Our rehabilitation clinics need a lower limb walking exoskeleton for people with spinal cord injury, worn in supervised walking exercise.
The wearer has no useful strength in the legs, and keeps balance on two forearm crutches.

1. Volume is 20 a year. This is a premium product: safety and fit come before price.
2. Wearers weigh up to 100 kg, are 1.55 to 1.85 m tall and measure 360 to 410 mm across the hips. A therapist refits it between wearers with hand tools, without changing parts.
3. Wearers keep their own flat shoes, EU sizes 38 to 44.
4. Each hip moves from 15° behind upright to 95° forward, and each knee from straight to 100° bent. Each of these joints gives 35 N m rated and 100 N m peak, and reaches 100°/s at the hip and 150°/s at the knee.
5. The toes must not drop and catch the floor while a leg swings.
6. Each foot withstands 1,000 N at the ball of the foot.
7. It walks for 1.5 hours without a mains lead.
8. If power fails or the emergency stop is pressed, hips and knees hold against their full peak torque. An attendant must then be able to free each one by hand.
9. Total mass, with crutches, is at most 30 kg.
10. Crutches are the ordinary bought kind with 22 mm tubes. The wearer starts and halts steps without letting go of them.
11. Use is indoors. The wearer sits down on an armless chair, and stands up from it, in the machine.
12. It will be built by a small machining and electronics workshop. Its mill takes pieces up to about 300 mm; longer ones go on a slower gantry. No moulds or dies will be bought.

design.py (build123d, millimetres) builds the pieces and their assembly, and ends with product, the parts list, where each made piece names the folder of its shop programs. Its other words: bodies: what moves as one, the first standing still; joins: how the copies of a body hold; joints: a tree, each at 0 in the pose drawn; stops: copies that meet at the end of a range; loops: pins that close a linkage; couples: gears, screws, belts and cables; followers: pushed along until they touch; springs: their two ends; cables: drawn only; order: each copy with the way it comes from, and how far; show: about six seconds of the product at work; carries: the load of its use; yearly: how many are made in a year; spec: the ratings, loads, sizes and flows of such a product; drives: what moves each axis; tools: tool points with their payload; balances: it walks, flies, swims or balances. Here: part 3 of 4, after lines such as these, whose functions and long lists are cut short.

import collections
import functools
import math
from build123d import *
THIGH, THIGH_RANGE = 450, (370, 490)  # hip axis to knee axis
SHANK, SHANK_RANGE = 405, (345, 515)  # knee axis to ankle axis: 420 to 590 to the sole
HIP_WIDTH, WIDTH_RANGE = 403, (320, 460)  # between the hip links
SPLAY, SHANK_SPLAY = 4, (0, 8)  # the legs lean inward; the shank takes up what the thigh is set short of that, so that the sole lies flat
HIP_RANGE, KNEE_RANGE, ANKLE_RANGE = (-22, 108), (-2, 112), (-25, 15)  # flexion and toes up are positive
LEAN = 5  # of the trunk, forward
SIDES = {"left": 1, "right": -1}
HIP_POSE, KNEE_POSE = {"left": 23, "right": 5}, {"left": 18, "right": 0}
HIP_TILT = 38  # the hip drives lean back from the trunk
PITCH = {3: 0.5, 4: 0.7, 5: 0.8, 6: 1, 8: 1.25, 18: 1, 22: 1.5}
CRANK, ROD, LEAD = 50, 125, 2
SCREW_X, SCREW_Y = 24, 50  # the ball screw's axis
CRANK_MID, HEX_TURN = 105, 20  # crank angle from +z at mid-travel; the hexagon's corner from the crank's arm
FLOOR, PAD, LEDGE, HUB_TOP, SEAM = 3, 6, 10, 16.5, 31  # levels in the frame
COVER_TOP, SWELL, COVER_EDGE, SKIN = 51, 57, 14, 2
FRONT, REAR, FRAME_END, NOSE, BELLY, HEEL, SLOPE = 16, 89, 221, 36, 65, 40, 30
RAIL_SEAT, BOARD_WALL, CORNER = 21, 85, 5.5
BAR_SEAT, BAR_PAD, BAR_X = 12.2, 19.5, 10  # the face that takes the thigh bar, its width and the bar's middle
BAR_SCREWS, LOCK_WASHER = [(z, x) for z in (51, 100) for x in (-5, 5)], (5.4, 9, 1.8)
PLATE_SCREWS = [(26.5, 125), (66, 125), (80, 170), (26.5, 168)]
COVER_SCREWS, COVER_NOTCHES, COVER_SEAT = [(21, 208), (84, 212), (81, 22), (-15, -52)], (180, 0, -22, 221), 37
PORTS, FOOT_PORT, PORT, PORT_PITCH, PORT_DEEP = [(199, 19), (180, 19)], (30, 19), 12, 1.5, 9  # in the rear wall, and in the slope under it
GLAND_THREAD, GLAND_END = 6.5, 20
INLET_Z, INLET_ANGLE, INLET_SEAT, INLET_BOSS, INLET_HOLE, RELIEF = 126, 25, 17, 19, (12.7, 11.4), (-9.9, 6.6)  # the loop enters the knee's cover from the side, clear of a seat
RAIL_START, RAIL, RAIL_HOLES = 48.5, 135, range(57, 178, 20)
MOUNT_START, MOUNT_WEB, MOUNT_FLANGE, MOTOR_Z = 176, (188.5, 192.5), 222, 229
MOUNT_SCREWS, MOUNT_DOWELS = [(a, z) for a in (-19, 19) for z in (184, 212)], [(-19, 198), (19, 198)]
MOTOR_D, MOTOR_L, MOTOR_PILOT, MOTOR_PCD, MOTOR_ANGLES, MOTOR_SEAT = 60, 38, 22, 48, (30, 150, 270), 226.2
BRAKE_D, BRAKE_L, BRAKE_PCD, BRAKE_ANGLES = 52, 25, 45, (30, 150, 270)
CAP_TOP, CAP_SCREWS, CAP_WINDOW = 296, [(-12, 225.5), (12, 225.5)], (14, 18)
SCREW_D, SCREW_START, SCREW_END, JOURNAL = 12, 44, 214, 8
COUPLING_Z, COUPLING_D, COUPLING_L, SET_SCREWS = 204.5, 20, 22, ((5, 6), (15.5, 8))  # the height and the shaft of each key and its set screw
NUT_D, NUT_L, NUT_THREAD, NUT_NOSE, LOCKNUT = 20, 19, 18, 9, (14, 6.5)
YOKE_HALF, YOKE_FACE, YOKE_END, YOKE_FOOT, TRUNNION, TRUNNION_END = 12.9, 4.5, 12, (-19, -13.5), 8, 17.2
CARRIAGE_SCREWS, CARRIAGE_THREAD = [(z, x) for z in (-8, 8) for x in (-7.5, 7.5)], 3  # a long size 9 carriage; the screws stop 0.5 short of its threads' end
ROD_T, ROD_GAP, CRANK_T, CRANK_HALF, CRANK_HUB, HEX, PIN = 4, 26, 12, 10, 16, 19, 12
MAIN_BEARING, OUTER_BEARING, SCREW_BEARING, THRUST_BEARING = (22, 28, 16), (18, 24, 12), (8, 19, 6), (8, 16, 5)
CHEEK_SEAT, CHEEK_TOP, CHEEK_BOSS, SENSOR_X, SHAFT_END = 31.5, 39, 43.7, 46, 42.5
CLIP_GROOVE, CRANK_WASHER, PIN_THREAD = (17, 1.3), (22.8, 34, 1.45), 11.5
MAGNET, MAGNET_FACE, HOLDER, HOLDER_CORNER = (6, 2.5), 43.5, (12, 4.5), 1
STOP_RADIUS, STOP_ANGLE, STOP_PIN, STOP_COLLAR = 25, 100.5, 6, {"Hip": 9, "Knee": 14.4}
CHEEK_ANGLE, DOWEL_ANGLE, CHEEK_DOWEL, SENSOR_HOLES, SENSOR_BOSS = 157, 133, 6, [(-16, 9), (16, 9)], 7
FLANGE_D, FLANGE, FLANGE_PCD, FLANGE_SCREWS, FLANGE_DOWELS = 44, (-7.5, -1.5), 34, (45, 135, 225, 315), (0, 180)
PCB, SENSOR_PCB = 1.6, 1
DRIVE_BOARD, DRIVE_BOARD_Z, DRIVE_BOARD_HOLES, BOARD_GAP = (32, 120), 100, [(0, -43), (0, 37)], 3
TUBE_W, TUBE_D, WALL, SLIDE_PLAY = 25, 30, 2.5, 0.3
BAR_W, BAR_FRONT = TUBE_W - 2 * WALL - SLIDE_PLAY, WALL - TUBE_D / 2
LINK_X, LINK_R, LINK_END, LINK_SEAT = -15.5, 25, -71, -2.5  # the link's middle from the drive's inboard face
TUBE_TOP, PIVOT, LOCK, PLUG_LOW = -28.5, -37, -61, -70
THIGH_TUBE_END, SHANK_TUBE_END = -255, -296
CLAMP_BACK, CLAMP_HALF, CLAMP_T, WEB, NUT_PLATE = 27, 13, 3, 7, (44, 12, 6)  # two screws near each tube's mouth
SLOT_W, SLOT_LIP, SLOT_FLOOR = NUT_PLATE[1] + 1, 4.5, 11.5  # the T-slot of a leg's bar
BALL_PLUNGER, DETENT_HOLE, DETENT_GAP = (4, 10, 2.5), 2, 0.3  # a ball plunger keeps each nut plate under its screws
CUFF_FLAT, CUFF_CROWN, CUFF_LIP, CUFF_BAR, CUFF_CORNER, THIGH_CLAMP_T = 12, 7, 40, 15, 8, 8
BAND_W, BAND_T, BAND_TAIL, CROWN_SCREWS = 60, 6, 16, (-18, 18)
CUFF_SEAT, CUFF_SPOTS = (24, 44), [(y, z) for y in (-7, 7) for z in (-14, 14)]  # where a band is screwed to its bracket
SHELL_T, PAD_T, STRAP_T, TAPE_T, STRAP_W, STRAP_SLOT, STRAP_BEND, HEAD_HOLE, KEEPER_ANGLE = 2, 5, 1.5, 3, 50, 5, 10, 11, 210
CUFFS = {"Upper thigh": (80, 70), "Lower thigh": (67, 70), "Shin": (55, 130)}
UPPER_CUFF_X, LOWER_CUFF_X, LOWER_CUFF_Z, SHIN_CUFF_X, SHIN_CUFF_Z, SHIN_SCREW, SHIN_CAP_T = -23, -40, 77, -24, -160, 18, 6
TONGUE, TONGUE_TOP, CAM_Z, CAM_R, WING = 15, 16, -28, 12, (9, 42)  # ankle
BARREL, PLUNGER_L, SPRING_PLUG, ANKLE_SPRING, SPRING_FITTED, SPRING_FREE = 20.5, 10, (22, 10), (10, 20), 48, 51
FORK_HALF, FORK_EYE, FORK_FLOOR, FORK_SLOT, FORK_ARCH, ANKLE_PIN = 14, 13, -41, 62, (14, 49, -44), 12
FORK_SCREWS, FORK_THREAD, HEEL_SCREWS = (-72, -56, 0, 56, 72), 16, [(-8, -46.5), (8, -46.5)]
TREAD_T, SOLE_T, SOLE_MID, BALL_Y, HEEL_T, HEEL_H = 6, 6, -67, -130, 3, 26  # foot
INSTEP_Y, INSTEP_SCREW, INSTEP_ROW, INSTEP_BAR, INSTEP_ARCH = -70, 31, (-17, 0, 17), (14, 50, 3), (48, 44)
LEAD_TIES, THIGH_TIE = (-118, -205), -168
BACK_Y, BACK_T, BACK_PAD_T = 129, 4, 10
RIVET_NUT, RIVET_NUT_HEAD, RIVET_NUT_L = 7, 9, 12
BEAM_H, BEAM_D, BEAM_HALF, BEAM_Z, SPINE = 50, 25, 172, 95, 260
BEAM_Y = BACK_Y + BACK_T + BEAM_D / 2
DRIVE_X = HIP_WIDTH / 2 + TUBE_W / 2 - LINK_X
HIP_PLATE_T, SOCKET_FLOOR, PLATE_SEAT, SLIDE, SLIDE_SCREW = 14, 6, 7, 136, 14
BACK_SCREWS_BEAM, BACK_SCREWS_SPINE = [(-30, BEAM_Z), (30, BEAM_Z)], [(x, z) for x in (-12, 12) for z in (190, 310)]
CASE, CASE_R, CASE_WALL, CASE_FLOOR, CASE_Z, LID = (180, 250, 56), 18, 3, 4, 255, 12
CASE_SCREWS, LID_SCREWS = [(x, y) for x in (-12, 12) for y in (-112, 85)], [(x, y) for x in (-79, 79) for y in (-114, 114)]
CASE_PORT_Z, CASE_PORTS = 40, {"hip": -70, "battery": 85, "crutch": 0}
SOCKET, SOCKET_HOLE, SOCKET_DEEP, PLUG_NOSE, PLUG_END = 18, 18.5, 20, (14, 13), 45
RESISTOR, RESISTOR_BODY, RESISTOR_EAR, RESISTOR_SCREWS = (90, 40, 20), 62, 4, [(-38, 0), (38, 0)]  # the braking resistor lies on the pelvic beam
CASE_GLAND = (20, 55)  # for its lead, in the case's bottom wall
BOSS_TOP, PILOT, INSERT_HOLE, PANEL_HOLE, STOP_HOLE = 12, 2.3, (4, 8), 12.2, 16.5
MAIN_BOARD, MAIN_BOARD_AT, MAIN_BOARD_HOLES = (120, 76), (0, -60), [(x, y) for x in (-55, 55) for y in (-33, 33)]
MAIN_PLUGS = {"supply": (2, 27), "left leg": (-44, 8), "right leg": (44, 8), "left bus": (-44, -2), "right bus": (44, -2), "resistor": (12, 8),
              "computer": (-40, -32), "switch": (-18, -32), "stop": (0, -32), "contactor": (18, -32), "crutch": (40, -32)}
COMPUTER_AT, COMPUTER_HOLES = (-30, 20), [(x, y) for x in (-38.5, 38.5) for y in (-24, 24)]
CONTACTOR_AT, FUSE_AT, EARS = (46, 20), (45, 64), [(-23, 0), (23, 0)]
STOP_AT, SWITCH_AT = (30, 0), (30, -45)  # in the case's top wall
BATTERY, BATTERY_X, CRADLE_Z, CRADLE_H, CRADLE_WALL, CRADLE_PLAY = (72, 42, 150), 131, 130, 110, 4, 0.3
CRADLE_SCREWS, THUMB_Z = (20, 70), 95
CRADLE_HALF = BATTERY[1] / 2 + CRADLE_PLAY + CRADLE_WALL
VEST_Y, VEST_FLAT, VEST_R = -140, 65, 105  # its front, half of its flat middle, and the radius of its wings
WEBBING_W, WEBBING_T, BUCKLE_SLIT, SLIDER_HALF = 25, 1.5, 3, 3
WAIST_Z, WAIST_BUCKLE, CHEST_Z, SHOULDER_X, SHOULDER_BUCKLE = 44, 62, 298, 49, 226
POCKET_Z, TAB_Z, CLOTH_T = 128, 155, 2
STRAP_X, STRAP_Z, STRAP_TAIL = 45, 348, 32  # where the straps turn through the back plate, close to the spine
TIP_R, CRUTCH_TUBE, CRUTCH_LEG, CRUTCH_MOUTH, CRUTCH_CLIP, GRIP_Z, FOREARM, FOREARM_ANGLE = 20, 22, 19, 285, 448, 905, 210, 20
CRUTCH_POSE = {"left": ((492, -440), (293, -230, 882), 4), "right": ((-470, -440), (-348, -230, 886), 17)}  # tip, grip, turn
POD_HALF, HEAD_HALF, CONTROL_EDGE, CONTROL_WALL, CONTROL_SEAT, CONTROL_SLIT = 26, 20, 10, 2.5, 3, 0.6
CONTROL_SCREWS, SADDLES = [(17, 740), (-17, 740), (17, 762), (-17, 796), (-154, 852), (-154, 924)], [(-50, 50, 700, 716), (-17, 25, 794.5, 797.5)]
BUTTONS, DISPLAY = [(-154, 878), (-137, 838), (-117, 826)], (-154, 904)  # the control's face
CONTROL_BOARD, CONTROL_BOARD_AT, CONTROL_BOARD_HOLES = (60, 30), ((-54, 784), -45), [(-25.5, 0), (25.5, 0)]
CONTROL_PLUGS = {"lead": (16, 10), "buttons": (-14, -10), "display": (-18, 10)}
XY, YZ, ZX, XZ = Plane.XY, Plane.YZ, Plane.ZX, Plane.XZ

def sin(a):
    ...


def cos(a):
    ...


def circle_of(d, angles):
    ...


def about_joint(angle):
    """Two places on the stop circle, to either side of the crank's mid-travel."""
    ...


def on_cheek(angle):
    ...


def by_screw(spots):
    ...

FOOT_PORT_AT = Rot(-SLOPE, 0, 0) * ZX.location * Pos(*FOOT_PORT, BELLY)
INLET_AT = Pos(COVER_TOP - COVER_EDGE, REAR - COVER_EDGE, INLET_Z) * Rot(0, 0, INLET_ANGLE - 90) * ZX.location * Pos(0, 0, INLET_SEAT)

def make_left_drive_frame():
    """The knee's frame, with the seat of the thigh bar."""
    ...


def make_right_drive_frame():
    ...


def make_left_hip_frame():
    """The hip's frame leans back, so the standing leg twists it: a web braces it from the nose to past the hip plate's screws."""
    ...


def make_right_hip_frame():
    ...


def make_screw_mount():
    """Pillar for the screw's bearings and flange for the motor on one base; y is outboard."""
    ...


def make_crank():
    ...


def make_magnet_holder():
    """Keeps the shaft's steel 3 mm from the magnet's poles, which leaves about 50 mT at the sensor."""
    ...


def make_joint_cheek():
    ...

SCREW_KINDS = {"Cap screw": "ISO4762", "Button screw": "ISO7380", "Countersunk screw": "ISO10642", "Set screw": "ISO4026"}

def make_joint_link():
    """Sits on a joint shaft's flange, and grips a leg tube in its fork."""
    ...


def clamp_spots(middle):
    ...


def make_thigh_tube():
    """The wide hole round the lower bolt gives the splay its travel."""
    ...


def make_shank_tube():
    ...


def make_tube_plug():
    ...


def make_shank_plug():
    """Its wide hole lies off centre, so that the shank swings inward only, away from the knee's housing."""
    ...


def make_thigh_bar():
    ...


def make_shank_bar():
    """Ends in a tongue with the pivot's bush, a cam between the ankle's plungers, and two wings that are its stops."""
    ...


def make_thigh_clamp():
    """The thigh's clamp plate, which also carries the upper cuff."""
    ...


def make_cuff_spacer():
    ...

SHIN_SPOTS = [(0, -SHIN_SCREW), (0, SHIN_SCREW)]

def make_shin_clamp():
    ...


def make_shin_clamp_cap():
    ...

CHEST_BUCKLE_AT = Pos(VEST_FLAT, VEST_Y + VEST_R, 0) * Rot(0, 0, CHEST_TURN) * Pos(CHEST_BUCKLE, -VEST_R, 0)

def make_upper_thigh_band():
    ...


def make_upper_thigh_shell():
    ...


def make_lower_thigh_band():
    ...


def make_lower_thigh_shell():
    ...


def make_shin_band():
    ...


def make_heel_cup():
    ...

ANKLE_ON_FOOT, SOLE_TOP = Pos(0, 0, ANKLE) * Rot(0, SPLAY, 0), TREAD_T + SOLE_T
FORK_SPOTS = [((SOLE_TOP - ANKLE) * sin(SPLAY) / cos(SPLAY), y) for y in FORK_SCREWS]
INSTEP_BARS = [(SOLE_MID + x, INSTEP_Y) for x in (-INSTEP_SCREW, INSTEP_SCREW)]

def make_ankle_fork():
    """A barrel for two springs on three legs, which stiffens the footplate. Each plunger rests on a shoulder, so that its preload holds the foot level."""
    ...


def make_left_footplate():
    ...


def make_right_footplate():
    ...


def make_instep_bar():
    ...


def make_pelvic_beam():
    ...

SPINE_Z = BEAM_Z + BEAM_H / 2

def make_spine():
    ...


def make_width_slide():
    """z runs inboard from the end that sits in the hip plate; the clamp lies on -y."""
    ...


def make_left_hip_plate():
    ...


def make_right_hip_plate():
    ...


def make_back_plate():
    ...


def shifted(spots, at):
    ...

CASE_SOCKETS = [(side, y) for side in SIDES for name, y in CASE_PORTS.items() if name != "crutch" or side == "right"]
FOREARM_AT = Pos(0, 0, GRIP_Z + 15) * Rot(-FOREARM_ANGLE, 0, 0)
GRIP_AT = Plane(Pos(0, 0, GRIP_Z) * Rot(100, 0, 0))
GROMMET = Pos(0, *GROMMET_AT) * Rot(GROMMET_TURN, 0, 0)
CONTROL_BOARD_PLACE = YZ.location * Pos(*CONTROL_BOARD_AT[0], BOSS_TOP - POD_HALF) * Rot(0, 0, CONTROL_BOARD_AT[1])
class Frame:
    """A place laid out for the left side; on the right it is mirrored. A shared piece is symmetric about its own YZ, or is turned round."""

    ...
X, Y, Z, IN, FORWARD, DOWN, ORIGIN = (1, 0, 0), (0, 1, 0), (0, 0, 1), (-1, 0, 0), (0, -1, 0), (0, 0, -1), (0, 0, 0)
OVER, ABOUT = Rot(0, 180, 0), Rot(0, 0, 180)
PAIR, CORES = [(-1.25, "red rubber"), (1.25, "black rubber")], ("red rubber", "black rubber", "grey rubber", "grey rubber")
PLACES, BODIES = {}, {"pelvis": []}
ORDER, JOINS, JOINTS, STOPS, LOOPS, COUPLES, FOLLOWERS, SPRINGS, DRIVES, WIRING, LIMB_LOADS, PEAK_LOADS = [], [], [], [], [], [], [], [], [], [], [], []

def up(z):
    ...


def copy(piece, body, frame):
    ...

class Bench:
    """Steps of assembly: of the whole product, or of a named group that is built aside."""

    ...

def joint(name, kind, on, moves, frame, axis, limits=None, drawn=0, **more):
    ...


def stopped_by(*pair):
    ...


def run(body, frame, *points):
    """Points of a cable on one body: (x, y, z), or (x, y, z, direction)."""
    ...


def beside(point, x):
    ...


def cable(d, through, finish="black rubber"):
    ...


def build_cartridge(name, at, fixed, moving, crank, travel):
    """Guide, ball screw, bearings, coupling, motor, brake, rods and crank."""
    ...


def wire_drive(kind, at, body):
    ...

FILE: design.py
def build_drive(kind, at, fixed, moving, limits, pose, sense, speed):
    """A whole hip or knee drive with its link. sense: how the crank turns as the joint flexes."""
    name = f"{at.side} {kind.lower()}"
    bench, cheek = Bench(f"{name} drive"), Bench(f"{name} cheek")
    face, cheek_at = at * YZ, at * Rot(-CRANK_MID, 0, 0) * YZ
    turn = Rot(HIP_TILT * (kind == "Hip") - sense * pose, 0, 0)
    shaft_at, link_at = at * turn * YZ, at * Pos(LINK_X, 0, 0) * turn
    joint(name, "hinge", fixed, moving, at, (-sense, 0, 0), limits, pose)
    ends = JOINTS[-1]["range"][::sense]
    cartridge, crank, motor = build_cartridge(name, at, fixed, moving, CRANK_MID + sense * (pose - sum(limits) / 2), limits[1] - limits[0])
    # 0.5 N m rated and 1.2 peak at the motor, 90 % efficient. The ratio is 157 at mid-stroke and 94 with the knee straight; the controller limits the joint to these torques.
    # In the last ten degrees before a stop the ratio falls as low as 81, and the torques to 36 and 88 N m
    DRIVES.append({"joint": name, "by": motor, "rated": 35, "peak": 100, "speed": speed, "brake": True})

    frame = bench.put(f"{at.side.title()} {'hip' if kind == 'Hip' else 'drive'} frame", fixed, at)
    bench.bearing("HK2216", fixed, moving, face * up((HUB_TOP - MAIN_BEARING[2]) / 2), DOWN, frame)
    bench.put("Crank washer", fixed, face * up(-CRANK_WASHER[2]), DOWN)
    shaft = bench.put("Joint shaft", moving, shaft_at, DOWN)
    JOINS.extend([pin, shaft, "press"] for pin in bench.fit("Dowel 5x12", moving, shaft_at, circle_of(FLANGE_PCD, FLANGE_DOWELS), FLANGE[1], -1))
    JOINS.extend([pin, frame, "press"] for pin in bench.fit("Dowel 4x12", fixed, face, by_screw(MOUNT_DOWELS), 0.5))
    JOINS.extend([pin, frame, "press"] for pin in bench.fit("Dowel 6x20", fixed, face, about_joint(DOWEL_ANGLE), CHEEK_TOP - 20))
    bench.put("Crank washer", fixed, face * up(HUB_TOP))
    board = at * Pos(SCREW_X, BOARD_WALL - BOARD_GAP, DRIVE_BOARD_Z) * XZ
    bench.fit("Board spacer", fixed, board, DRIVE_BOARD_HOLES, -BOARD_GAP, travel=10)
    bench.put("Drive board", fixed, board, X)
    bench.fit("Button screw M3x8", fixed, board, DRIVE_BOARD_HOLES, PCB, travel=30)
    bench.take(cartridge, at.way(*X), 80)
    bench.fit("Countersunk screw M5x12", fixed, face, by_screw(MOUNT_SCREWS), 0, -1)
    bench.fit("Countersunk screw M3x10", fixed, at * ZX, [(z, SCREW_X) for z in RAIL_HOLES], FRONT, -1)
    stops = bench.fit(f"{kind} stop", fixed, face, about_joint(STOP_ANGLE), 0, travel=40)
    STOPS.extend({"joint": name, "at": end, "between": [crank, stop]} for end, stop in zip(ends, stops))
    bench.put("Circlip", moving, shaft_at * up(SCREW_X + CRANK_T / 2))
    seat = cheek.put("Joint cheek", fixed, cheek_at)
    cheek.bearing("HK1812", fixed, moving, cheek_at * up(CHEEK_SEAT), Z, seat)
    bench.take(cheek, at.way(*X), 40)
    bench.fit("Countersunk screw M5x20", fixed, cheek_at, on_cheek(CHEEK_ANGLE), CHEEK_TOP)
    holder = bench.put("Magnet holder", moving, shaft_at * up(MAGNET_FACE - HOLDER[1]), glue=shaft)
    bench.put("Magnet", moving, shaft_at * up(MAGNET_FACE - MAGNET[1]), glue=holder)
    bench.put("Angle sensor board", fixed, cheek_at * up(SENSOR_X + SENSOR_PCB) * OVER, DOWN)  # its chip faces the magnet across 0.8 mm of air
    bench.fit("Button screw M3x8", fixed, cheek_at, SENSOR_HOLES, SENSOR_X + SENSOR_PCB)
    # The knee's rear wall lies on the seat, so its two ports there are plugged; the hip has no foot lead.
    rear, under = ("Cable gland", "Blanking plug")[::sense]
    bench.fit(rear, fixed, at * ZX, PORTS, REAR, travel=20)
    bench.put(under, fixed, at * FOOT_PORT_AT, travel=20)
    cover = bench.put(f"{at.side.title()} {'drive' if kind == 'Hip' else 'knee'} cover", fixed, at, X)
    if kind == "Knee":
        bench.put("Strain relief", fixed, at * INLET_AT, travel=20, snap=cover)
    bench.fit("Cap screw M3x12", fixed, face, COVER_SCREWS, COVER_SEAT, travel=35)
    bench.put("Motor cap", fixed, at * Pos(SCREW_X, SCREW_Y, 0), travel=90)
    for way in (1, -1):
        bench.fit("Button screw M3x8", fixed, face, by_screw(CAP_SCREWS), SCREW_X + way * (SWELL - SCREW_X), way)
    link, = bench.step([copy("Joint link", moving, link_at.handed(ABOUT))], at.way(*IN))
    bench.fit("Cap screw M5x16", moving, link_at * YZ, circle_of(FLANGE_PCD, FLANGE_SCREWS), LINK_SEAT, -1, 30)

    wire_drive(kind, at, fixed)
    return bench, link, link_at


def slide_in(bench, group, clamp, body, depth, plate, way, travel):
    """Pushes a bar with its nut plate into a tube, clamps it against the tube's -y wall, and gives its two stops.
    The plunger's ball presses on the slot's floor in a leg, and on the far wall in the pelvic beam."""
    front, leg = WALL - depth / 2, depth == TUBE_D
    lip, floor, way_in = (SLOT_LIP, front + SLOT_FLOOR, (X, travel)) if leg else (WEB, -front, (Z, 18))
    nut_plate = group.put("Nut plate", body, clamp * ZX * up(front + lip), *way_in)
    group.put("Ball plunger", body, clamp * ZX * up(floor - DETENT_GAP), DOWN, 30)
    bench.take(group, clamp.way(*way), travel)
    if plate == "Thigh clamp":
        bench.put(plate, body, clamp.handed(OVER), FORWARD)
        lower, upper = bench.fit("Button screw M6x20", body, clamp * ZX, clamp_spots(0), -depth / 2 - THIGH_CLAMP_T, -1)
    else:
        bench.put(plate, body, clamp * ZX * up(-depth / 2 - CLAMP_T), DOWN)
        lower, upper = bench.fit(f"Button screw M6x{16 if leg else 20}", body, clamp * ZX, clamp_spots(0), -depth / 2 - CLAMP_T, -1)
    return nut_plate if leg else lower, upper


def seated(side):
    # The settings are made with their screws slackened and the leg raised
    return {f"{side} hip": 90 - HIP_POSE[side], f"{side} knee": 90 - KNEE_POSE[side]}


def setting(name, on, moves, frame, axis, limits, drawn, tube, bar, stops):
    joint(name, "slide", on, moves, frame, axis, limits, drawn, holds_by=[tube, bar], after=seated(frame.side))
    STOPS.extend({"joint": name, "at": end, "between": [bar, stop]} for end, stop in zip(JOINTS[-1]["range"], stops))


def bolt_tube(bench, piece, filling, body, at, link_body, link_at):
    group = Bench(f"{at.side} {piece.lower()}")
    tube = group.put(piece, body, at)
    plug = group.put(filling, body, at.handed(ABOUT), glue=tube)
    bench.take(group, at.way(*DOWN), 80)
    _, lock = bench.fit("Button screw M8x60", link_body, link_at * ZX, [(PIVOT, 0), (LOCK, 0)], -LINK_R, -1)
    bench.fit("Nylon insert nut", link_body, link_at * ZX, [(PIVOT, 0), (LOCK, 0)], LINK_R, travel=14)
    return tube, plug, lock


def fit_cuff(bench, name, body, at, shell_side, length, payload=0, peak=0):
    group, r = Bench(f"{at.side} {name.lower()} cuff"), CUFFS[name][0]
    cuff, middle = at * Plane(ORIGIN, (0, 0, -shell_side), (0, shell_side, 0)), BAND_T + r
    band = group.put(f"{name} band", body, cuff)
    shell = group.put(f"{name} shell", body, cuff, DOWN, 120, glue=band)
    group.fit("Button screw M4x8", body, cuff, [(x, middle) for x in CROWN_SCREWS], CUFF_FLAT + r - SHELL_T, -1)
    group.put(f"{name} pad", body, cuff, DOWN, 140, glue=shell)
    strap = group.lay(f"{name} strap", body, cuff, tie=shell)
    group.put(f"{name} tape", body, cuff, X, sew=strap)
    if name == "Upper thigh":
        keeper = cuff * Pos(0, middle, -CUFF_FLAT) * Rot(KEEPER_ANGLE, 0, 0) * up(r - TAPE_T / 2)
        group.lay("Strap keeper", body, keeper, "wound", sew=strap)
    bench.take(group, at.way(*FORWARD), 250)
    bench.fit(f"Button screw M5x{length}", body, cuff * ZX, CUFF_SPOTS, BAND_T, travel=length + 12)
    if payload:
        LIMB_LOADS.append({"on": band, "at": cuff.point(0, middle, 0), "payload_kg": payload})
        PEAK_LOADS.append({"on": band, "newtons": peak, "way": cuff.way(*Z), "at": cuff.point(0, middle, CUFF_FLAT + r)})

def build_foot(ankle):
    """The shank's bar with ankle and foot."""
    side, level = ankle.side, ankle * ANKLE_ON_FOOT.inverse()
    lower, foot, bench, tongue = f"{side} lower shank", f"{side} foot", Bench(f"{side} ankle"), Bench(f"{side} shank bar")
    fork = bench.put("Ankle fork", foot, ankle.handed(ABOUT))
    bar = tongue.put("Shank bar", lower, ankle)
    tongue.put("Ankle bush", lower, ankle * YZ * up(-TONGUE / 2), press=bar)
    bench.take(tongue, ankle.way(*Z), 80)
    bench.put("Dowel 12x28", foot, ankle * YZ * up(-FORK_HALF), press=fork)
    joint(f"{side} ankle", "hinge", lower, foot, ankle, IN, ANKLE_RANGE, after=seated(side))
    stopped_by(bar, fork)
    hinge = JOINTS[-1]
    for end, turn, angle in zip(("front", "rear"), (ABOUT, Location()), ANKLE_RANGE):
        body, bore = f"{side} {end} plunger", ankle * turn * ZX * Pos(CAM_Z, 0, CAM_R)
        plunger = bench.put("Ankle plunger", body, bore, travel=80)
        spring = bench.put("Ankle spring", foot, bore * up(PLUNGER_L), travel=80)
        bench.put("Spring plug", foot, bore * up(PLUNGER_L + SPRING_FITTED), travel=20)
        joint(body, "slide", foot, body, bore, Z, (0, abs(CAM_Z * sin(angle))))
        STOPS.append({"joint": body, "at": 0, "between": [plunger, fork]})
        FOLLOWERS.append({"joint": body, "between": [plunger, bar], "toward": -1})
        SPRINGS.append({"copy": spring, "from": [body, bore.point(0, 0, PLUNGER_L)], "to": [foot, bore.point(0, 0, PLUNGER_L + SPRING_FITTED)]})
    hinge["holds_by"] = [plunger, bar]  # the plungers bring the unloaded foot back to level, and keep it there
    bench.put("Heel cup", foot, ankle * Plane((-FORK_HALF, 0, HEEL_SCREWS[0][1]), DOWN, Y), Y, 130)
    bench.fit("Button screw M5x16", foot, ankle * YZ, HEEL_SCREWS, -FORK_HALF - HEEL_T, -1)
    plate = bench.put(f"{side.title()} footplate", foot, level, DOWN)
    bench.fit("Countersunk screw M6x20", foot, level, FORK_SPOTS, TREAD_T, -1)
    bench.put("Tread", foot, level * Plane((0, 0, TREAD_T / 2), Z, Y), IN, glue=plate)
    instep = level * Plane((SOLE_MID, INSTEP_Y, 0), FORWARD, Z)
    for piece, spot in zip(("Instep strap", "Instep flap"), INSTEP_BARS):
        half, seat = bench.put(piece, foot, instep, X, 160), level * Pos(*spot, SOLE_TOP + STRAP_T)
        bench.put("Instep bar", foot, seat, FORWARD, 160)
        bench.fit("Countersunk screw M3x10", foot, seat, [(0, y) for y in INSTEP_ROW], INSTEP_BAR[2])
    bench.put("Foot sensor", foot, level * Pos(SOLE_MID, 0, SOLE_TOP), travel=8, glue=plate)
    bench.put("Instep tape", foot, instep, X, 160, sew=half)
    PEAK_LOADS.append({"on": plate, "newtons": 1000, "way": level.way(*Z), "at": level.point(SOLE_MID, BALL_Y, TREAD_T)})
    return bench, bar


def build_leg(bench, side, beam):
    trunk = Frame(TRUNK, side)
    hip, hip_link, thigh, knee, knee_link, shank, lower, foot = [f"{side} {body}" for body in ("hip unit", "hip link", "thigh", "knee unit", "knee link", "shank", "lower shank", "foot")]

    hip_at, plate_at = trunk * Pos(DRIVE_X, 0, 0) * Rot(-HIP_TILT, 0, 0), trunk * Pos(DRIVE_X, BEAM_Y, BEAM_Z)
    slide_at, carrier = plate_at * Plane((-SOCKET_FLOOR, 0, 0), DOWN, IN), Bench(f"{side} width slide")
    first = len(JOINTS)
    unit, link, link_at = build_drive("Hip", hip_at, hip, hip_link, HIP_RANGE, HIP_POSE[side], 1, 100)
    carrier.put(f"{side.title()} hip plate", hip, plate_at)
    slide = carrier.put("Width slide", hip, slide_at)
    carrier.fit("Countersunk screw M6x20", hip, plate_at * YZ, [(0, -SLIDE_SCREW), (0, SLIDE_SCREW)], 0)
    unit.take(carrier, trunk.way(*IN), 60)
    unit.fit("Cap screw M6x16", hip, hip_at * YZ, PLATE_SCREWS, -PLATE_SEAT, -1)
    clamp = slide_at * up(DRIVE_X - SOCKET_FLOOR - BEAM_HALF + CLAMP_BACK)
    stops = slide_in(bench, unit, clamp, "pelvis", BEAM_D, "Clamp plate", DOWN, 120)
    setting(f"{side} hip width", "pelvis", hip, clamp, DOWN, [width / 2 for width in WIDTH_RANGE], HIP_WIDTH / 2, beam, slide, stops)
    JOINTS.insert(first, JOINTS.pop())

    thigh_at = link_at * up(PIVOT) * Rot(0, SPLAY, 0) * up(-PIVOT)
    tube, _, lock = bolt_tube(bench, "Thigh tube", "Tube plug", thigh, thigh_at, hip_link, link_at)
    joint(f"{side} splay", "hinge", hip_link, thigh, link_at * up(PIVOT), Y, (-SPLAY, SPLAY), SPLAY, holds_by=[link, tube], after=seated(side))
    stopped_by(tube, lock)
    if side == "left":
        bench.lay("Thigh tie", thigh, thigh_at * up(THIGH_TIE), "wound", tie=tube)

    knee_at, clamp = thigh_at * Pos(-BAR_X, 0, -THIGH), thigh_at * up(THIGH_TUBE_END + CLAMP_BACK)
    bar_at, first = thigh_at * up(-THIGH), len(JOINTS)
    unit, link, shank_at = build_drive("Knee", knee_at, knee, knee_link, KNEE_RANGE, KNEE_POSE[side], -1, 150)
    carrier = Bench(f"{side} thigh bar")
    bar = carrier.put("Thigh bar", knee, bar_at)
    stops = slide_in(bench, carrier, clamp, thigh, TUBE_D, "Thigh clamp", DOWN, 130)
    setting(f"{side} thigh length", thigh, knee, clamp, DOWN, THIGH_RANGE, THIGH, tube, bar, stops)
    JOINTS.insert(first, JOINTS.pop())
    bench.take(unit, knee_at.way(*Y), 300)
    bench.fit("Lock washer", knee, bar_at * ZX, BAR_SCREWS, BAR_FRONT, -1, 10)
    bench.fit("Cap screw M5x35", knee, bar_at * ZX, BAR_SCREWS, BAR_FRONT - LOCK_WASHER[2], -1)
    bench.put("Cuff spacer", knee, (bar_at * up(LOWER_CUFF_Z)).handed(OVER), FORWARD)

    # For narrow hips the thighs are set further out and the shanks in by the same angle: the soles stay flat, and the legs pass each other.
    tube, plug, lock = bolt_tube(bench, "Shank tube", "Shank plug", shank, shank_at, knee_link, shank_at)
    joint(f"{side} shank splay", "hinge", knee_link, shank, shank_at * up(PIVOT), Y, SHANK_SPLAY, holds_by=[link, tube], after=seated(side))
    stopped_by(plug, lock)
    ankle_at, low_clamp, shin_at = shank_at * up(-SHANK), shank_at * up(SHANK_TUBE_END + CLAMP_BACK), shank_at * up(SHIN_CUFF_Z)
    first = len(JOINTS)
    unit, bar = build_foot(ankle_at)
    stops = slide_in(bench, unit, low_clamp, shank, TUBE_D, "Clamp plate", DOWN, 200)
    setting(f"{side} shank length", shank, lower, low_clamp, DOWN, SHANK_RANGE, SHANK, tube, bar, stops)
    JOINTS.insert(first, JOINTS.pop())
    bench.put("Shin clamp", shank, shin_at.handed(OVER), Y)
    bench.put("Shin clamp cap", shank, shin_at * ZX * up(-TUBE_D / 2) * OVER)
    bench.fit("Cap screw M5x16", shank, shin_at * ZX, SHIN_SPOTS, -TUBE_D / 2 - SHIN_CAP_T, -1)

    fit_cuff(bench, "Upper thigh", thigh, clamp * Pos(UPPER_CUFF_X, 0, 0), 1, 16, payload=10, peak=440)
    fit_cuff(bench, "Lower thigh", knee, bar_at * Pos(LOWER_CUFF_X, 0, LOWER_CUFF_Z), 1, 50)
    fit_cuff(bench, "Shin", shank, shin_at * Pos(SHIN_CUFF_X, 0, 0), -1, 16, payload=6, peak=625)

    (upper_z, x), (lower_z, _), inner, end = *PORTS, REAR - GLAND_THREAD, REAR + GLAND_END
    world = Frame(Location(), side)
    cable(7, run(hip, hip_at, (x, inner, upper_z, Y), (x, end, upper_z, Y)) + run(hip, world, *LOOP[side][:2]) + run(thigh, world, *LOOP[side][2:4]) + run(knee, world, *LOOP[side][4:])
          + run(knee, knee_at * INLET_AT, *[(0, 0, z, DOWN) for z in reversed(RELIEF)]))
    cable(7, run("pelvis", trunk, (CASE[0] / 2 + PLUG_END, PORT_Y, CASE_Z + CASE_PORTS["hip"], X), (178, 215, 168)) + run(hip, trunk, (196, 250, 108), (218, 236, 58))
          + run(hip, hip_at, (x, end, lower_z, FORWARD), (x, inner, lower_z, FORWARD)))
    for z in LEAD_TIES:
        bench.lay("Lead tie", shank, shank_at * up(z), "wound", tie=tube)
    tied = [(0, TUBE_D / 2 + 1.5, z, DOWN) for z in LEAD_TIES]
    coil = [(10 * sin(90 * k), 27 - 10 * cos(90 * k), LEAD_TIES[1] - 22 - 3.5 * k) for k in range(1, 15)]  # pays out the shank's setting
    cable(3, run(knee, knee_at * FOOT_PORT_AT, (0, 0, -GLAND_THREAD, Z), (0, 0, GLAND_END, Z)) + run(knee, knee_at, KNEE_BOW[side][0])
          + run(shank, shank_at, KNEE_BOW[side][1], (2, 27, LEAD_TIES[0] + 22), (0, tied[0][1], LEAD_TIES[0] + 7, DOWN), tied[0], *[(0, 23, SHIN_CUFF_Z + z, DOWN) for z in (20, -22)], tied[1], (0, 17, LEAD_TIES[1] - 8, DOWN), *coil)
          + run(lower, ankle_at, (-8, 40, 66), (-16, 54, 24))
          + run(foot, ankle_at * ANKLE_ON_FOOT.inverse(), (-22, 72, 60), (-29, 82, 30), *[(SOLE_MID + x, y, SOLE_TOP + 2.2, (-1, -1, 0)) for x, y in ((31, 73), (18, 60))]))


def build_back(bench):
    trunk, body = Frame(TRUNK), "pelvis"
    beam = bench.put("Pelvic beam", body, trunk * Pos(0, BEAM_Y, BEAM_Z))
    spine = bench.put("Spine", body, trunk * Pos(0, BEAM_Y, SPINE_Z), weld=beam)
    bench.put("Spine cap", body, trunk * Pos(0, BEAM_Y, SPINE_Z + SPINE), press=spine)
    plate_at, at = trunk * Pos(0, BACK_Y + BACK_T, 0) * XZ, trunk * Plane((0, BEAM_Y + BEAM_D / 2, CASE_Z), IN, Y)
    resistor = at * Pos(0, BEAM_Z - CASE_Z, 0)
    for tube, wall, spots in ((beam, plate_at, BACK_SCREWS_BEAM), (beam, resistor, RESISTOR_SCREWS), (spine, plate_at, BACK_SCREWS_SPINE), (spine, at, CASE_SCREWS)):
        JOINS.extend([rivet_nut, tube, "crimp"] for rivet_nut in bench.fit("Rivet nut", body, wall, spots, 0, travel=15))
    plate = bench.put("Back plate", body, plate_at)
    bench.fit("Button screw M5x16", body, plate_at, BACK_SCREWS_BEAM + BACK_SCREWS_SPINE, BACK_T)
    bench.put("Back pad", body, plate_at * up(BACK_T), glue=plate)
    bench.put("Braking resistor", body, resistor)
    bench.fit("Button screw M5x16", body, resistor, RESISTOR_SCREWS, RESISTOR_EAR)

    box = Bench("case")
    case = box.put("Case", body, at)
    JOINS.extend([insert, case, "press"] for insert in box.fit("Insert M3x6", body, at, LID_SCREWS, CASE[2]))  # knurled, and pressed in hot
    for piece, ring_nut, spot in (("Emergency stop", "Emergency stop nut", STOP_AT), ("Main switch", "Panel nut", SWITCH_AT)):
        wall = at * ZX * Pos(*spot, CASE[1] / 2)
        box.put(piece, body, wall)
        box.put(ring_nut, body, wall * up(-CASE_WALL) * OVER, travel=34)
    for side, y in CASE_SOCKETS:
        wall = Frame(TRUNK, side) * Pos(CASE[0] / 2, PORT_Y, CASE_Z + y) * YZ
        box.unit({"Socket": body, "Plug": body}, wall)
        box.put("Socket nut", body, wall * up(-CASE_WALL) * OVER, travel=SOCKET_DEEP)
    outlet = at * ZX * Pos(*CASE_GLAND, -CASE[1] / 2) * OVER
    box.put("Cable gland", body, outlet, travel=15)
    box.put("Gland nut", body, outlet * up(-CASE_WALL) * OVER, travel=10)
    bench.take(box, at.way(*Z), 60)
    bench.fit("Button screw M5x16", body, at, CASE_SCREWS, CASE_FLOOR)
    for piece, spot, spots in (("Main board", MAIN_BOARD_AT, MAIN_BOARD_HOLES), ("Computer", COMPUTER_AT, COMPUTER_HOLES), ("Contactor", CONTACTOR_AT, EARS), ("Fuse holder", FUSE_AT, EARS)):
        bench.put(piece, body, at * Pos(*spot, BOSS_TOP))
        bench.fit("Tapping screw 2.9x9.5", body, at, shifted(spots, spot), BOSS_TOP + PCB)
    bench.put("Case lid", body, at * up(CASE[2]))
    bench.fit("Cap screw M3x10", body, at, LID_SCREWS, CASE[2] + 4, travel=20)

    inner, level, (hip, battery, crutch) = CASE[0] / 2 - SOCKET_DEEP, CASE_PORT_Z, CASE_PORTS.values()
    (gland_z, gland_x), bottom = CASE_GLAND, GLAND_THREAD - CASE[1] / 2
    to = {name: (*shifted([spot], MAIN_BOARD_AT)[0], BOSS_TOP + PCB, DOWN) for name, spot in MAIN_PLUGS.items()}
    for d, finish, points in (
            (4, "red rubber", [(inner, battery, level + 2, IN), (54, 76, 44), (52, 64, 30, DOWN)]),
            (4, "red rubber", [(-inner, battery, level, X), (-30, 80, 46), (30, 70, 47), (48, 64, 30, DOWN)]),
            (4, "red rubber", [(36, 62, 30, Z), (38, 50, 54), (42, 28, 44, DOWN)]),
            (4, "red rubber", [(44, 12, 44, Z), (34, -2, 58), (12, -26, 42), beside(to["supply"], 3.6)]),
            (4, "black rubber", [(inner, battery - 2, level - 3, IN), (57, 69, 36), (68, 42, 28), (67, -4, 22), (24, -24, 36), beside(to["supply"], -3.6)]),
            (4, "black rubber", [(-inner, battery - 2, level - 3, X), (-50, 64, 40), (-12, -14, 40), beside(to["supply"], -3.6)]),
            *[(3, finish, [(-s * inner, hip + 1.2 * x, level, (s, 0, 0)), (-s * 51 - 2 * x, x - 59, 36), beside(to[f"{side} leg"], -2.9 * x)]) for side, s in SIDES.items() for x, finish in PAIR],
            *[(1.5, "grey rubber", [(-s * inner, hip, level - 3, (s, 0, 0)), (-s * 54, -66, 32), to[f"{side} bus"]]) for side, s in SIDES.items()],
            *[(1.2, finish, [(inner, crutch, level + 1.3 * k - 2, IN), (60 + 1.3 * k, -14, 44), (41 + 2 * k, -80, 38), beside(to["crutch"], 2.5 * k - 3.75)]) for k, finish in enumerate(CORES)],
            (3, "grey rubber", [(-30, -4, 22, Z), (-32, -24, 46), (-38, -78, 40), to["computer"]]),
            *[(1.5, finish, [(x, CASE[1] / 2 - 34, 30, FORWARD), (2 + x, 40, 48), (x, -72, 46), beside(to["stop"], x)]) for pair in (2, 4) for x, finish in [(pair * dx, colour) for dx, colour in PAIR]],
            *[(1.5, finish, [(x - 45, CASE[1] / 2 - 18, 30, FORWARD), (x - 36, 56, 34), (x - 14, 0, 50), (x - 18, -72, 46), beside(to["switch"], x)]) for x, finish in PAIR],
            (5, "grey rubber", [(RESISTOR_BODY / 2, BEAM_Z - CASE_Z - 10, 13, X), (gland_x, -CASE[1] / 2 - GLAND_END, gland_z, Y), (gland_x, bottom, gland_z, Y)]),
            *[(2.5, finish, [(gland_x + x, bottom, gland_z, Y), (x + 40, -106, 38), (x + 16, -74, 46), beside(to["resistor"], 2 * x)]) for x, finish in PAIR],
            (1.5, "red rubber", [(42, 68, 30, Z), (28, 52, 50), (22, -10, 52), (16, -72, 42), beside(to["contactor"], -2.5)]),
            (2.5, "grey rubber", [(58, 12, 44, Z), (52, -6, 54), (22, -72, 44), to["contactor"]])):
        cable(d, run(body, at, *points), finish)

    for side in SIDES:
        half = Frame(TRUNK, side)
        cradle = half * Pos(BATTERY_X, BACK_Y + BACK_T + CRADLE_HALF, CRADLE_Z)
        bench.put("Battery cradle", body, cradle, X, 90)
        bench.fit("Countersunk screw M4x8", body, cradle * ZX, [(z, 0) for z in CRADLE_SCREWS], CRADLE_WALL - CRADLE_HALF)
        bench.put("Battery", body, cradle * Pos(0, CRADLE_PLAY, CRADLE_WALL), travel=280)
        bench.put("Thumb screw", body, cradle * ZX * Pos(THUMB_Z, 0, CRADLE_HALF))
        cable(6, run(body, cradle, (20, -4, CRADLE_WALL + BATTERY[2], Z), (30, 14, 192)) + run(body, half, (CASE[0] / 2 + PLUG_END, PORT_Y, CASE_Z + CASE_PORTS["battery"], IN)))
    return beam


def build_vest(bench):
    body, vest = "pelvis", Bench("vest")
    at = Frame(TRUNK) * Pos(0, VEST_Y, 0)
    panel = vest.put("Vest panel", body, at)
    pocket = vest.put("Vest pocket", body, at * up(POCKET_Z) * XZ, sew=panel)
    vest.put("Vest tab", body, at * up(TAB_Z) * XZ * up(CLOTH_T), sew=pocket)
    vest.put("Vest patch", body, at * up(CHEST_Z) * XZ, sew=panel)
    stiffener = vest.put("Vest stiffener", body, at, Y, 100, sew=panel)  # it lies in a pocket sewn to the panel
    vest.put("Vest pad", body, at, Y, 100, glue=stiffener)
    behind, x, z = BACK_Y + BACK_T + SLIDER_HALF, STRAP_X + STRAP_TAIL / 2, STRAP_Z + STRAP_TAIL / 2
    # the places of each strap's buckle, of the strap, and of the slider that keeps its end behind the back plate
    straps = {"Waist": (Plane((WAIST_BUCKLE, VEST_Y, WAIST_Z), DOWN, FORWARD), Plane((0, 0, WAIST_Z), Z, Y), Plane((x, behind, WAIST_Z), DOWN, Y)),
              "Chest": (CHEST_BUCKLE_AT * Plane((0, 0, CHEST_Z), DOWN, FORWARD).location, Plane((0, 0, CHEST_Z), Z, Y), Plane((x, behind, CHEST_Z), DOWN, Y)),
              "Shoulder": (Plane((SHOULDER_X, VEST_Y, SHOULDER_BUCKLE), X, FORWARD), Pos(SHOULDER_X, 0, 0), Plane((SHOULDER_X, behind, z), X, Y))}
    plugs = {}
    for side in SIDES:
        for name, (place, _, _) in straps.items():
            socket, plugs[side, name] = vest.unit({"Buckle socket": body, "Buckle plug": body}, Frame(TRUNK, side) * place)
            JOINS.append([socket, panel, "sew"])
    bench.take(vest, at.way(*FORWARD), 300)
    for side in SIDES:
        half = Frame(TRUNK, side)
        for name, (_, place, end) in straps.items():  # the webbing turns round the bars of plug and slider, and only its folded tails are sewn
            strap = bench.lay(f"{name} strap", body, half * place, sew=plugs[side, name])
            bench.steps.append({"put": [adjuster := copy("Strap adjuster", body, half * end)], "along": strap})
            JOINS.append([adjuster, strap, "sew"])
        bench.put("Shoulder pad", body, half * Pos(SHOULDER_X, 0, 0), X, 200, glue=strap)  # its cloth sleeve is sewn round the strap


def crutch_frame(side):
    tip, grip, turn = CRUTCH_POSE[side]
    way = Vector(grip) - Vector(*tip, TIP_R)
    return Frame(Plane((*tip, TIP_R), Vector(Y).cross(way), way).location * Rot(0, 0, turn))


def build_crutch(bench, side):
    body, at, crutch = "pelvis", crutch_frame(side), Bench(f"{side} crutch")
    places = {"Crutch tube": at, "Crutch leg": at, "Crutch clip": at, "Crutch tip": at, "Crutch handle": at, "Crutch grip": at * GRIP_AT, "Crutch cuff": at * FOREARM_AT * up(FOREARM)}
    tube, *_, handle, grip, cuff = crutch.step([copy(piece, body, place) for piece, place in places.items()], None)
    JOINS.extend([[grip, handle, "press"], [cuff, tube, "press"]])
    if side == "right":
        crutch.lay("Crutch tie", body, at * up(672), "wound", tie=tube)
        crutch.put("Control back shell", body, at, IN, clamp=tube)
        crutch.put("Control board", body, at * CONTROL_BOARD_PLACE)
        crutch.fit("Tapping screw 2.9x9.5", body, at * CONTROL_BOARD_PLACE, CONTROL_BOARD_HOLES, PCB)
        crutch.put("Grommet", body, at * GROMMET, X)
        face, wall = Bench("control face"), at * YZ
        shell = face.put("Control face shell", body, at, clamp=tube)
        face.put("Display", body, wall * Pos(*DISPLAY, HEAD_HALF - CONTROL_WALL) * OVER, glue=shell)
        face.fit("Push button", body, wall, BUTTONS, HEAD_HALF, travel=30)
        face.fit("Panel nut", body, wall, BUTTONS, HEAD_HALF - CONTROL_WALL, -1, 30)
        crutch.take(face, at.way(*X), 80)
        crutch.fit("Tapping screw 2.9x9.5", body, wall, CONTROL_SCREWS, -CONTROL_SEAT, -1, 35)
        trunk, to = Frame(TRUNK, side), {name: run(body, at * CONTROL_BOARD_PLACE, (*spot, PCB, DOWN)) for name, spot in CONTROL_PLUGS.items()}
        for k, (y, z) in enumerate(BUTTONS):
            for dz, finish in PAIR:
                cable(1, run(body, at, (HEAD_HALF - 18, y, z + dz, IN), *[(-8, -140, 842 + dz)][:not k], (-8 + 2 * k, -102, 814 + dz), (-2, -82, 796 + dz)) + to["buttons"], finish)
        for k, finish in enumerate(CORES):
            cable(0.9, run(body, at, (HEAD_HALF - CONTROL_WALL - 4, DISPLAY[0] + k, DISPLAY[1], IN), (-6 - k, -142, 880), (-10 - k, -136, 848), (-10 - k, -100, 818), (-1 - k, -72, 807)) + to["display"], finish)
            cable(1, run(body, at * GROMMET, (0, 0, -6, DOWN)) + run(body, at, (11, 12, 776 + k), (14, -6, 775 + k), (3, -26, 777 + k)) + to["lead"], finish)
        cable(8, run(body, at * GROMMET, (0, 0, -6, Z), (0, 0, 20, Z)) + run(body, Frame(Location(), side), *LEAD_WAY)
              + run(body, trunk, *LEAD_SLACK, (CASE[0] / 2 + PLUG_END, PORT_Y, CASE_Z + CASE_PORTS["crutch"], IN)))
    bench.take(crutch, Vector(SIDES[side], 0, 0), 300)


def hip_height():
    """The hip axis above the floor, standing on a straight leg."""
    sole = up(PIVOT) * Rot(0, SPLAY, 0) * Pos(LINK_X - BAR_X, 0, -PIVOT - THIGH - SHANK) * ANKLE_ON_FOOT.inverse()
    return -sole.position.Z


TRUNK = up(hip_height()) * Rot(LEAN, 0, 0)
PORT_Y = BEAM_Y + BEAM_D / 2 + CASE_PORT_Z
# how the leg loops and the crutch lead hang, x outboard
LOOP = {"left": [(280, 225, 935), (337, 175, 828), (396, 105, 693), (366, 50, 608), (304, 10, 571)],
        "right": [(283, 260, 927), (352, 275, 812), (394, 250, 671), (367, 205, 597), (309, 144, 579)]}  # slack to the rear lets the longest thigh sit down
KNEE_BOW = {"left": [(14, 116, -56), (10, 66, -104)], "right": [(14, 104, -50), (10, 56, -92)]}  # of each foot sensor's lead, with slack for the straight knee
LEAD_WAY = [(317, -190, 822), (277, -60, 985), (254, 0, 1058), (217, 60, 1117)]
LEAD_SLACK = [(194, 130, 234), (192, 208, 250), (192, 252, 290), (192, 222, 328), (188, 190, 300), (168, 196, 262)]  # a turn behind the back for the arm's reach


def key_pose(angles, seconds):
    """Hip, knee and ankle of each side, in degrees from standing straight."""
    return {"seconds": seconds, "move": {f"{side} {name}": angle - drawn for side in SIDES for name, angle, drawn in zip(("hip", "knee", "ankle"), angles[side], (HIP_POSE[side], KNEE_POSE[side], 0))}}


def stride(hip, knee):
    """Two steps: heel strike, toe-off, and mid-swing at the given angles. An ankle bends only while the floor loads it."""
    keys = [((-10, 8, 15), (25, 4, -8), 0.8), ((17, 40, 15), (15, 2, -4), 0.4), ((hip, knee, 0), (LEAN, 0, 0), 0.5)]
    return [key_pose({swings: swing, stands: stance}, seconds) for swings, stands in (("right", "left"), ("left", "right")) for swing, stance, seconds in keys]


def build():
    bench = Bench()
    beam = build_back(bench)
    for side in SIDES:
        build_leg(bench, side, beam)
    build_vest(bench)
    for side in SIDES:
        build_crutch(bench, side)


build()


# ================================================================ bill of pieces
def thread(male, d, start, end, pitch=None):
    return {"male": male, "d": d, "pitch": pitch or PITCH[d], "from": start, "to": end}


def bought(name, material, finish, grams, *threads, **more):
    return {"bought": name, "material": material, "finish": finish, "grams": grams, **({"threads": list(threads)} if threads else {}), **more}


ANODISED, COVERS, CLOTH, STEEL = "#1d1f22 anodised aluminium", "#202326 plastic", "#141618 fabric", "bright steel"
MADE = {
    ("aluminium 7075-T6", ANODISED): ["Left drive frame", "Right drive frame", "Screw mount", "Crank", "Joint cheek", "Joint link", "Shank bar", "Ankle fork",
                                      "Left hip frame", "Right hip frame", "Width slide", "Left hip plate", "Right hip plate", "Left footplate", "Right footplate"],
    ("aluminium 6061-T6", ANODISED): ["Thigh tube", "Shank tube", "Thigh clamp", "Cuff spacer", "Shin clamp", "Shin clamp cap", "Pelvic beam", "Spine",
                                      "Upper thigh band", "Lower thigh band", "Shin band", "Heel cup", "Instep bar"],
    ("aluminium 6061-T6", "aluminium"): ["Tube plug", "Shank plug", "Magnet holder"],
    ("aluminium 5052-H32", ANODISED): ["Back plate"],
    ("alloy steel 42CrMo4", "blackened steel"): ["Nut yoke", "Crank pin", "Hip stop", "Knee stop", "Thigh bar"],  # quenched and tempered
    ("case-hardening steel 16MnCr5", "blackened steel"): ["Joint shaft"],
    ("stainless steel 303", "stainless steel"): ["Thrust spacer"],
    ("stainless steel 304", "stainless steel"): ["Rod"],
    ("mild steel S235", "blackened steel"): ["Clamp plate"],
    ("mild steel S235", "zinc steel"): ["Nut plate"],
    ("phosphor bronze", "bronze"): ["Ankle plunger"],
    ("acetal (POM)", "black plastic"): ["Crank washer"],
    ("PETG", COVERS): ["Left drive cover", "Right drive cover", "Left knee cover", "Right knee cover", "Case lid"],
    ("ABS", COVERS): ["Motor cap", "Case", "Battery cradle", "Vest stiffener", "Upper thigh shell", "Lower thigh shell", "Shin shell"],
    ("ABS", "#2c3135 plastic"): ["Control face shell", "Control back shell"],
    ("foam", CLOTH): ["Upper thigh pad", "Lower thigh pad", "Shin pad", "Shoulder pad", "Vest pad", "Back pad"],
    ("fabric", CLOTH): ["Upper thigh strap", "Lower thigh strap", "Shin strap", "Instep strap", "Instep flap", "Waist strap", "Chest strap", "Shoulder strap",
                        "Vest panel", "Vest pocket", "Vest patch", "Vest tab"],
    ("rubber", "black rubber"): ["Tread"],
    ("FR4", "green"): ["Drive board", "Angle sensor board", "Main board", "Control board"]}
MOTOR_NAME = "brushless flat motor 60 x 38, 24 V 200 W, 4300 rpm without load, 0.5 N m rated, 1.2 N m peak, with Hall sensors and encoder"
SCREW_NAME, RAIL_NAME = "ball screw and nut 12 x 2, nose M18 x 1, thread 132 long, four circuits, 3.3 kN, 5.9 kN static", "profile rail and carriage miniature 9, long, tapped from below, 135 long, 2.55 kN"
BRAKE_NAME, THRUST_NAME = "spring-applied brake with hand release, 1.3 N m, 24 V 7 W, bore 6, 52 x 25", "thrust ball bearing F8-16M, 8 x 16 x 5"
PLUG_NAME, BUCKLE_NAME = "keyed push-pull connector size 3, M18 x 1, socket and plug, 8 contacts of 13 A", "heavy-duty side-release buckle 49 x 31 x 8 for 25 mm webbing, breaking load 1.1 kN"
NEEDLE_BEARINGS = {"HK2216": (MAIN_BEARING, 11.55, 9.45), "HK1812": (OUTER_BEARING, 7.15, 5.85)}  # they bear 21.2 and 10.6 kN at rest
CRUTCH_NAME = "forearm crutch, adjustable, 22 mm tube"
BOUGHT = {
    "Motor": bought(MOTOR_NAME, "steel", "blackened steel", 270, *[thread(False, 4, (*p, 0), (*p, 7)) for p in circle_of(MOTOR_PCD, range(0, 360, 60))],
                    *[thread(False, 3, (*p, MOTOR_L), (*p, MOTOR_L - 7)) for p in circle_of(BRAKE_PCD, BRAKE_ANGLES)]),
    "Motor rotor": bought(MOTOR_NAME, "steel", STEEL, 110),
    "Brake": bought(BRAKE_NAME, "mild steel S235", "zinc steel", 235),
    "Brake disc": bought(BRAKE_NAME, "steel hub, aluminium disc with linings", "black linings", 16),
    "Brake lever": bought(BRAKE_NAME, "mild steel S235", "zinc steel", 8),
    "Coupling": bought("backlash-free jaw coupling 20 x 22, keyed bores 6 and 8, 5 N m rated, 10 N m peak", "aluminium", "aluminium", 15, *[thread(False, 4, (0, COUPLING_D / 2, z), (0, d / 2, z)) for z, d in SET_SCREWS]),
    "Ball screw": bought(SCREW_NAME, "bearing steel", STEEL, 120, thread(True, SCREW_D, (0, 0, SCREW_START), (0, 0, MOUNT_START), LEAD), thread(True, JOURNAL, (0, 0, COUPLING_Z - 0.3), (0, 0, 196), 1)),
    "Ball nut": bought(SCREW_NAME, "bearing steel", "grey steel", 30, thread(False, SCREW_D, (0, 0, -NUT_L), (0, 0, NUT_NOSE), LEAD), thread(True, NUT_THREAD, (0, 0, NUT_NOSE), ORIGIN)),
    "Guide rail": bought(RAIL_NAME, "bearing steel", STEEL, 52, *[thread(False, 3, (0, RAIL_SEAT - SCREW_Y, z), (0, RAIL_SEAT - SCREW_Y + 6.5, z)) for z in RAIL_HOLES]),
    "Carriage": bought(RAIL_NAME, "bearing steel", STEEL, 26, *[thread(False, 3, (x, YOKE_FOOT[0], z), (x, YOKE_FOOT[0] - CARRIAGE_THREAD, z)) for z, x in CARRIAGE_SCREWS]),
    "Thrust bearing race": bought(THRUST_NAME, "bearing steel 100Cr6", STEEL, 2.4),
    "Thrust bearing washer": bought(THRUST_NAME, "bearing steel 100Cr6", STEEL, 1.6),
    **{f"Bearing 698 {which} ring": {"bought": "BEARING 698"} for which in ("outer", "inner")},
    **{f"Bearing {number} {which}": bought(f"drawn cup needle bearing {number}, {bore} x {d} x {width}", material, STEEL, grams) for number, ((bore, d, width), *masses) in NEEDLE_BEARINGS.items()
       for which, material, grams in zip(("cup", "needles"), ("case-hardened sheet steel", "bearing steel 100Cr6 needles in a steel cage"), masses)},
    "Pivot bush": bought("wrapped composite bush 12 x 14 x 12", "mild steel strip with sintered bronze and PTFE lining", "tin-plated steel", 3.7),
    "Ankle bush": bought("wrapped composite bush 12 x 14 x 15", "mild steel strip with sintered bronze and PTFE lining", "tin-plated steel", 4.6),
    "Rod bush": bought("wrapped composite bush 8 x 10 x 4", "mild steel strip with sintered bronze and PTFE lining", "tin-plated steel", 0.9),
    "Circlip": bought("shaft circlip DIN 471 18 x 1.2, groove 17 x 1.3", "spring steel", "blackened spring steel", 1.1, flexible=True),
    "Key": bought("parallel key DIN6885 A 2 x 2 x 8, steel C45", "steel C45", STEEL, 0.24),
    "Ankle spring": bought(f"die spring ISO 10243 heavy, 20 x 10, free length {SPRING_FREE}, 94 N/mm", "spring steel", "red paint", 48),
    "Spring plug": bought("socket screw plug DIN 906 M22 x 1.5", "steel", "zinc steel", 25, thread(True, SPRING_PLUG[0], ORIGIN, (0, 0, SPRING_PLUG[1]))),
    "Ball plunger": bought("ball plunger M4 x 10, socket, steel, 4 to 10 N", "steel", "blackened steel", 0.7, thread(True, BALL_PLUNGER[0], ORIGIN, (0, 0, -BALL_PLUNGER[1]))),
    **{f"Flanged screw M5x{length}": bought(f"flanged button head screw ISO 7380-2 M5 x {length}", "steel 10.9", "blackened steel", grams, thread(True, 5, ORIGIN, (0, 0, -length))) for length, grams in ((6, 2), (10, 2.5))},
    "Locknut": bought("ball screw bearing locknut M8 x 1, 14 square x 6.5, with brass-tipped set screw", "steel", "blackened steel", 7, thread(False, JOURNAL, ORIGIN, (0, 0, LOCKNUT[1]), 1)),
    "Lock washer": bought("wedge-lock washer pair M5, 5.4 x 9 x 1.8", "stainless steel", "stainless steel", 0.5),
    "Rivet nut": bought("countersunk blind rivet nut M5, 7 x 12, for walls of 1.5 to 3.5", "steel", "zinc steel", 1.7, thread(False, 5, (0, 0, -RIVET_NUT_L / 2), (0, 0, -RIVET_NUT_L))),
    "Nylon insert nut": {"bought": "ISO7040 M8", "finish": "blackened steel"},
    "Magnet": bought("disc magnet 6 x 2.5, N42, magnetised across its diameter", "NdFeB", "nickel", 0.5),
    "Insert M3x6": {"bought": "INSERT M3x6"},
    "Tapping screw 2.9x9.5": {"bought": "TAPPING 2.9x9.5"},
    "Board spacer": bought("spacer sleeve 3.2 x 6 x 3", "PA6", "white plastic", 0.1),
    "Socket": bought(PLUG_NAME, "brass", "blackened steel", 22, thread(True, SOCKET, ORIGIN, (0, 0, -11))),
    "Plug": bought(PLUG_NAME, "brass and TPU", "black plastic", 48),
    "Socket nut": bought("panel nut M18 x 1, 22 across flats", "brass", "nickel", 4, thread(False, SOCKET, ORIGIN, (0, 0, 3))),

    "Cable gland": bought("cable gland M12 x 1.5, 14 across flats, for cables of 3 to 7", "brass", "blackened steel", 12, thread(True, PORT, ORIGIN, (0, 0, -GLAND_THREAD), PORT_PITCH)),
    "Blanking plug": bought("blanking plug M12 x 1.5", "PA6", "black plastic", 1, thread(True, PORT, ORIGIN, (0, 0, -5), PORT_PITCH)),
    "Strain relief": bought("strain relief bushing, hole 12.7 x 11.4, round cord 7.2", "PA6", "black plastic", 1.6),
    "Gland nut": bought("gland locknut M12 x 1.5, 15 across flats", "brass", "nickel", 2, thread(False, PORT, ORIGIN, (0, 0, 3), PORT_PITCH)),
    "Braking resistor": bought("aluminium-housed braking resistor 2.2 ohm 100 W, with leads", "aluminium", "aluminium", 120),
    "Panel nut": bought("panel nut M12 x 1, 14 across flats", "brass", "nickel", 1.2, thread(False, 12, ORIGIN, (0, 0, 2.5), 1)),
    "Spine cap": bought("ribbed tube plug 50 x 25", "LDPE", "black plastic", 6),
    "Battery": bought("lithium-ion battery pack 25.2 V 5.7 Ah, 7S2P, with protection board, thermistor and output diode", "cells in ABS", COVERS, 820,
                      thread(False, 5, (0, BATTERY[1] / 2, THUMB_Z - CRADLE_WALL), (0, BATTERY[1] / 2 - 8, THUMB_Z - CRADLE_WALL))),
    "Thumb screw": bought("knurled thumb screw DIN 653 M5 x 10", "steel", "blackened steel", 11, thread(True, 5, ORIGIN, (0, 0, -10))),
    "Computer": bought("single-board computer with inertial unit and beeper, 5 V 5 W", "FR4", "green plastic", 55),
    "Contactor": bought("DC contactor 80 A, coil 24 V 2 W", "PBT", "black plastic", 60),
    "Fuse holder": bought("two-way fuse holder with blade fuses 40 A and 3 A, 58 V", "PA6", "black plastic", 20),
    "Emergency stop": bought("emergency stop button 16 mm, 30 mm head, twist release, 2 NC", "PA6", "red plastic", 16, thread(True, 16, (0, 0, -0.5), (0, 0, -10), 1)),
    "Emergency stop nut": bought("fixing ring M16 x 1", "PA6", "grey plastic", 1, thread(False, 16, ORIGIN, (0, 0, 4), 1)),
    "Main switch": bought("panel push button 12 mm, latching, 2 A", "stainless steel", "stainless steel", 9, thread(True, 12, ORIGIN, (0, 0, -11), 1)),
    "Push button": bought("panel push button 12 mm, momentary, 2 A", "stainless steel", "blackened steel", 9, thread(True, 12, ORIGIN, (0, 0, -11), 1)),
    "Display": bought("OLED display module 0.96 inch, I2C, 3.3 V 0.1 W", "FR4", "black plastic", 4),
    "Grommet": bought("rubber grommet with bend relief, hole 12, cable 8", "rubber", "black rubber", 2),
    "Buckle socket": bought(BUCKLE_NAME, "PA6", "black plastic", 4),
    "Buckle plug": bought(BUCKLE_NAME, "PA6", "black plastic", 4),
    "Strap adjuster": bought("three-bar strap slider 32 x 26 for 25 mm webbing, breaking load 1.1 kN", "PA6", "black plastic", 3),
    "Strap keeper": bought("elastic keeper loop for 50 mm webbing", "fabric", CLOTH, 1),
    **{f"{name} tape": bought("hook-and-loop tape 50 mm, sew-on, cut to length", "fabric", CLOTH, grams) for name, grams in (("Upper thigh", 6), ("Lower thigh", 5), ("Shin", 4), ("Instep", 3))},
    "Foot sensor": bought("force-sensing insole, heel and toe, 3.3 V", "rubber", "dark grey plastic", 50),
    "Crutch tube": bought(CRUTCH_NAME, "aluminium", ANODISED, 215),
    "Crutch leg": bought(CRUTCH_NAME, "aluminium", ANODISED, 95),
    "Crutch clip": bought(CRUTCH_NAME, "PA6", "black plastic", 10),
    "Crutch tip": bought(CRUTCH_NAME, "rubber", "black rubber", 45),
    "Crutch handle": bought(CRUTCH_NAME, "PA6-GF30", "black plastic", 90),
    "Crutch grip": bought(CRUTCH_NAME, "TPE", "#3a2a20 plastic", 75),
    "Crutch cuff": bought(CRUTCH_NAME, "PA6", "#24292b plastic", 75),
    "Crutch tie": bought("hook-and-loop cable tie 20 mm", "fabric", CLOTH, 2),
    "Lead tie": bought("hook-and-loop cable tie 10 mm", "fabric", CLOTH, 1),
    "Thigh tie": bought("cloth tape 10 mm", "fabric", CLOTH, 0.5),
    **{f"Dowel {size}": {"bought": f"ISO2338 {size}"} for size in ("4x12", "5x12", "6x20")},
    "Dowel 12x28": bought("hardened dowel pin 12 m6 x 28, ISO 8734", "hardened steel, 60 HRC", "ground steel", 25),
    **{name: {"bought": name.replace(kind, standard), "finish": "stainless steel" if name.endswith(("M5x35", "M6x20", "Button screw M6x16", "Cap screw M5x16")) else "blackened steel"}
       for name in PLACES for kind, standard in SCREW_KINDS.items() if name.startswith(kind)}}


def placed(name, piece):
    return [place * piece for place in PLACES[name]]


if __name__ == "__main__":
    assembly = Compound(children=[
        *placed("Left drive frame", make_left_drive_frame()),  # Left drive frame
        *placed("Right drive frame", make_right_drive_frame()),  # Right drive frame
        *placed("Left hip frame", make_left_hip_frame()),  # Left hip frame
        *placed("Right hip frame", make_right_hip_frame()),  # Right hip frame
        *placed("Screw mount", make_screw_mount()),  # Screw mount
        *placed("Crank", make_crank()),  # Crank
        *placed("Joint cheek", make_joint_cheek()),  # Joint cheek
        *placed("Joint link", make_joint_link()),  # Joint link
        *placed("Thigh bar", make_thigh_bar()),  # Thigh bar
        *placed("Shank bar", make_shank_bar()),  # Shank bar
        *placed("Ankle fork", make_ankle_fork()),  # Ankle fork
        *placed("Width slide", make_width_slide()),  # Width slide
        *placed("Left hip plate", make_left_hip_plate()),  # Left hip plate
        *placed("Right hip plate", make_right_hip_plate()),  # Right hip plate
        *placed("Thigh tube", make_thigh_tube()),  # Thigh tube
        *placed("Shank tube", make_shank_tube()),  # Shank tube
        *placed("Thigh clamp", make_thigh_clamp()),  # Thigh clamp
        *placed("Cuff spacer", make_cuff_spacer()),  # Cuff spacer
        *placed("Shin clamp", make_shin_clamp()),  # Shin clamp
        *placed("Shin clamp cap", make_shin_clamp_cap()),  # Shin clamp cap
        *placed("Pelvic beam", make_pelvic_beam()),  # Pelvic beam
        *placed("Spine", make_spine()),  # Spine
        *placed("Upper thigh shell", make_upper_thigh_shell()),  # Upper thigh shell
        *placed("Lower thigh shell", make_lower_thigh_shell()),  # Lower thigh shell
        *placed("Upper thigh band", make_upper_thigh_band()),  # Upper thigh band
        *placed("Lower thigh band", make_lower_thigh_band()),  # Lower thigh band
        *placed("Shin band", make_shin_band()),  # Shin band
        *placed("Heel cup", make_heel_cup()),  # Heel cup
        *placed("Instep bar", make_instep_bar()),  # Instep bar
        *placed("Tube plug", make_tube_plug()),  # Tube plug
        *placed("Shank plug", make_shank_plug()),  # Shank plug
        *placed("Magnet holder", make_magnet_holder()),  # Magnet holder
        *placed("Back plate", make_back_plate()),  # Back plate
        *placed("Left footplate", make_left_footplate()),  # Left footplate
        *placed("Right footplate", make_right_footplate()),  # Right footplate
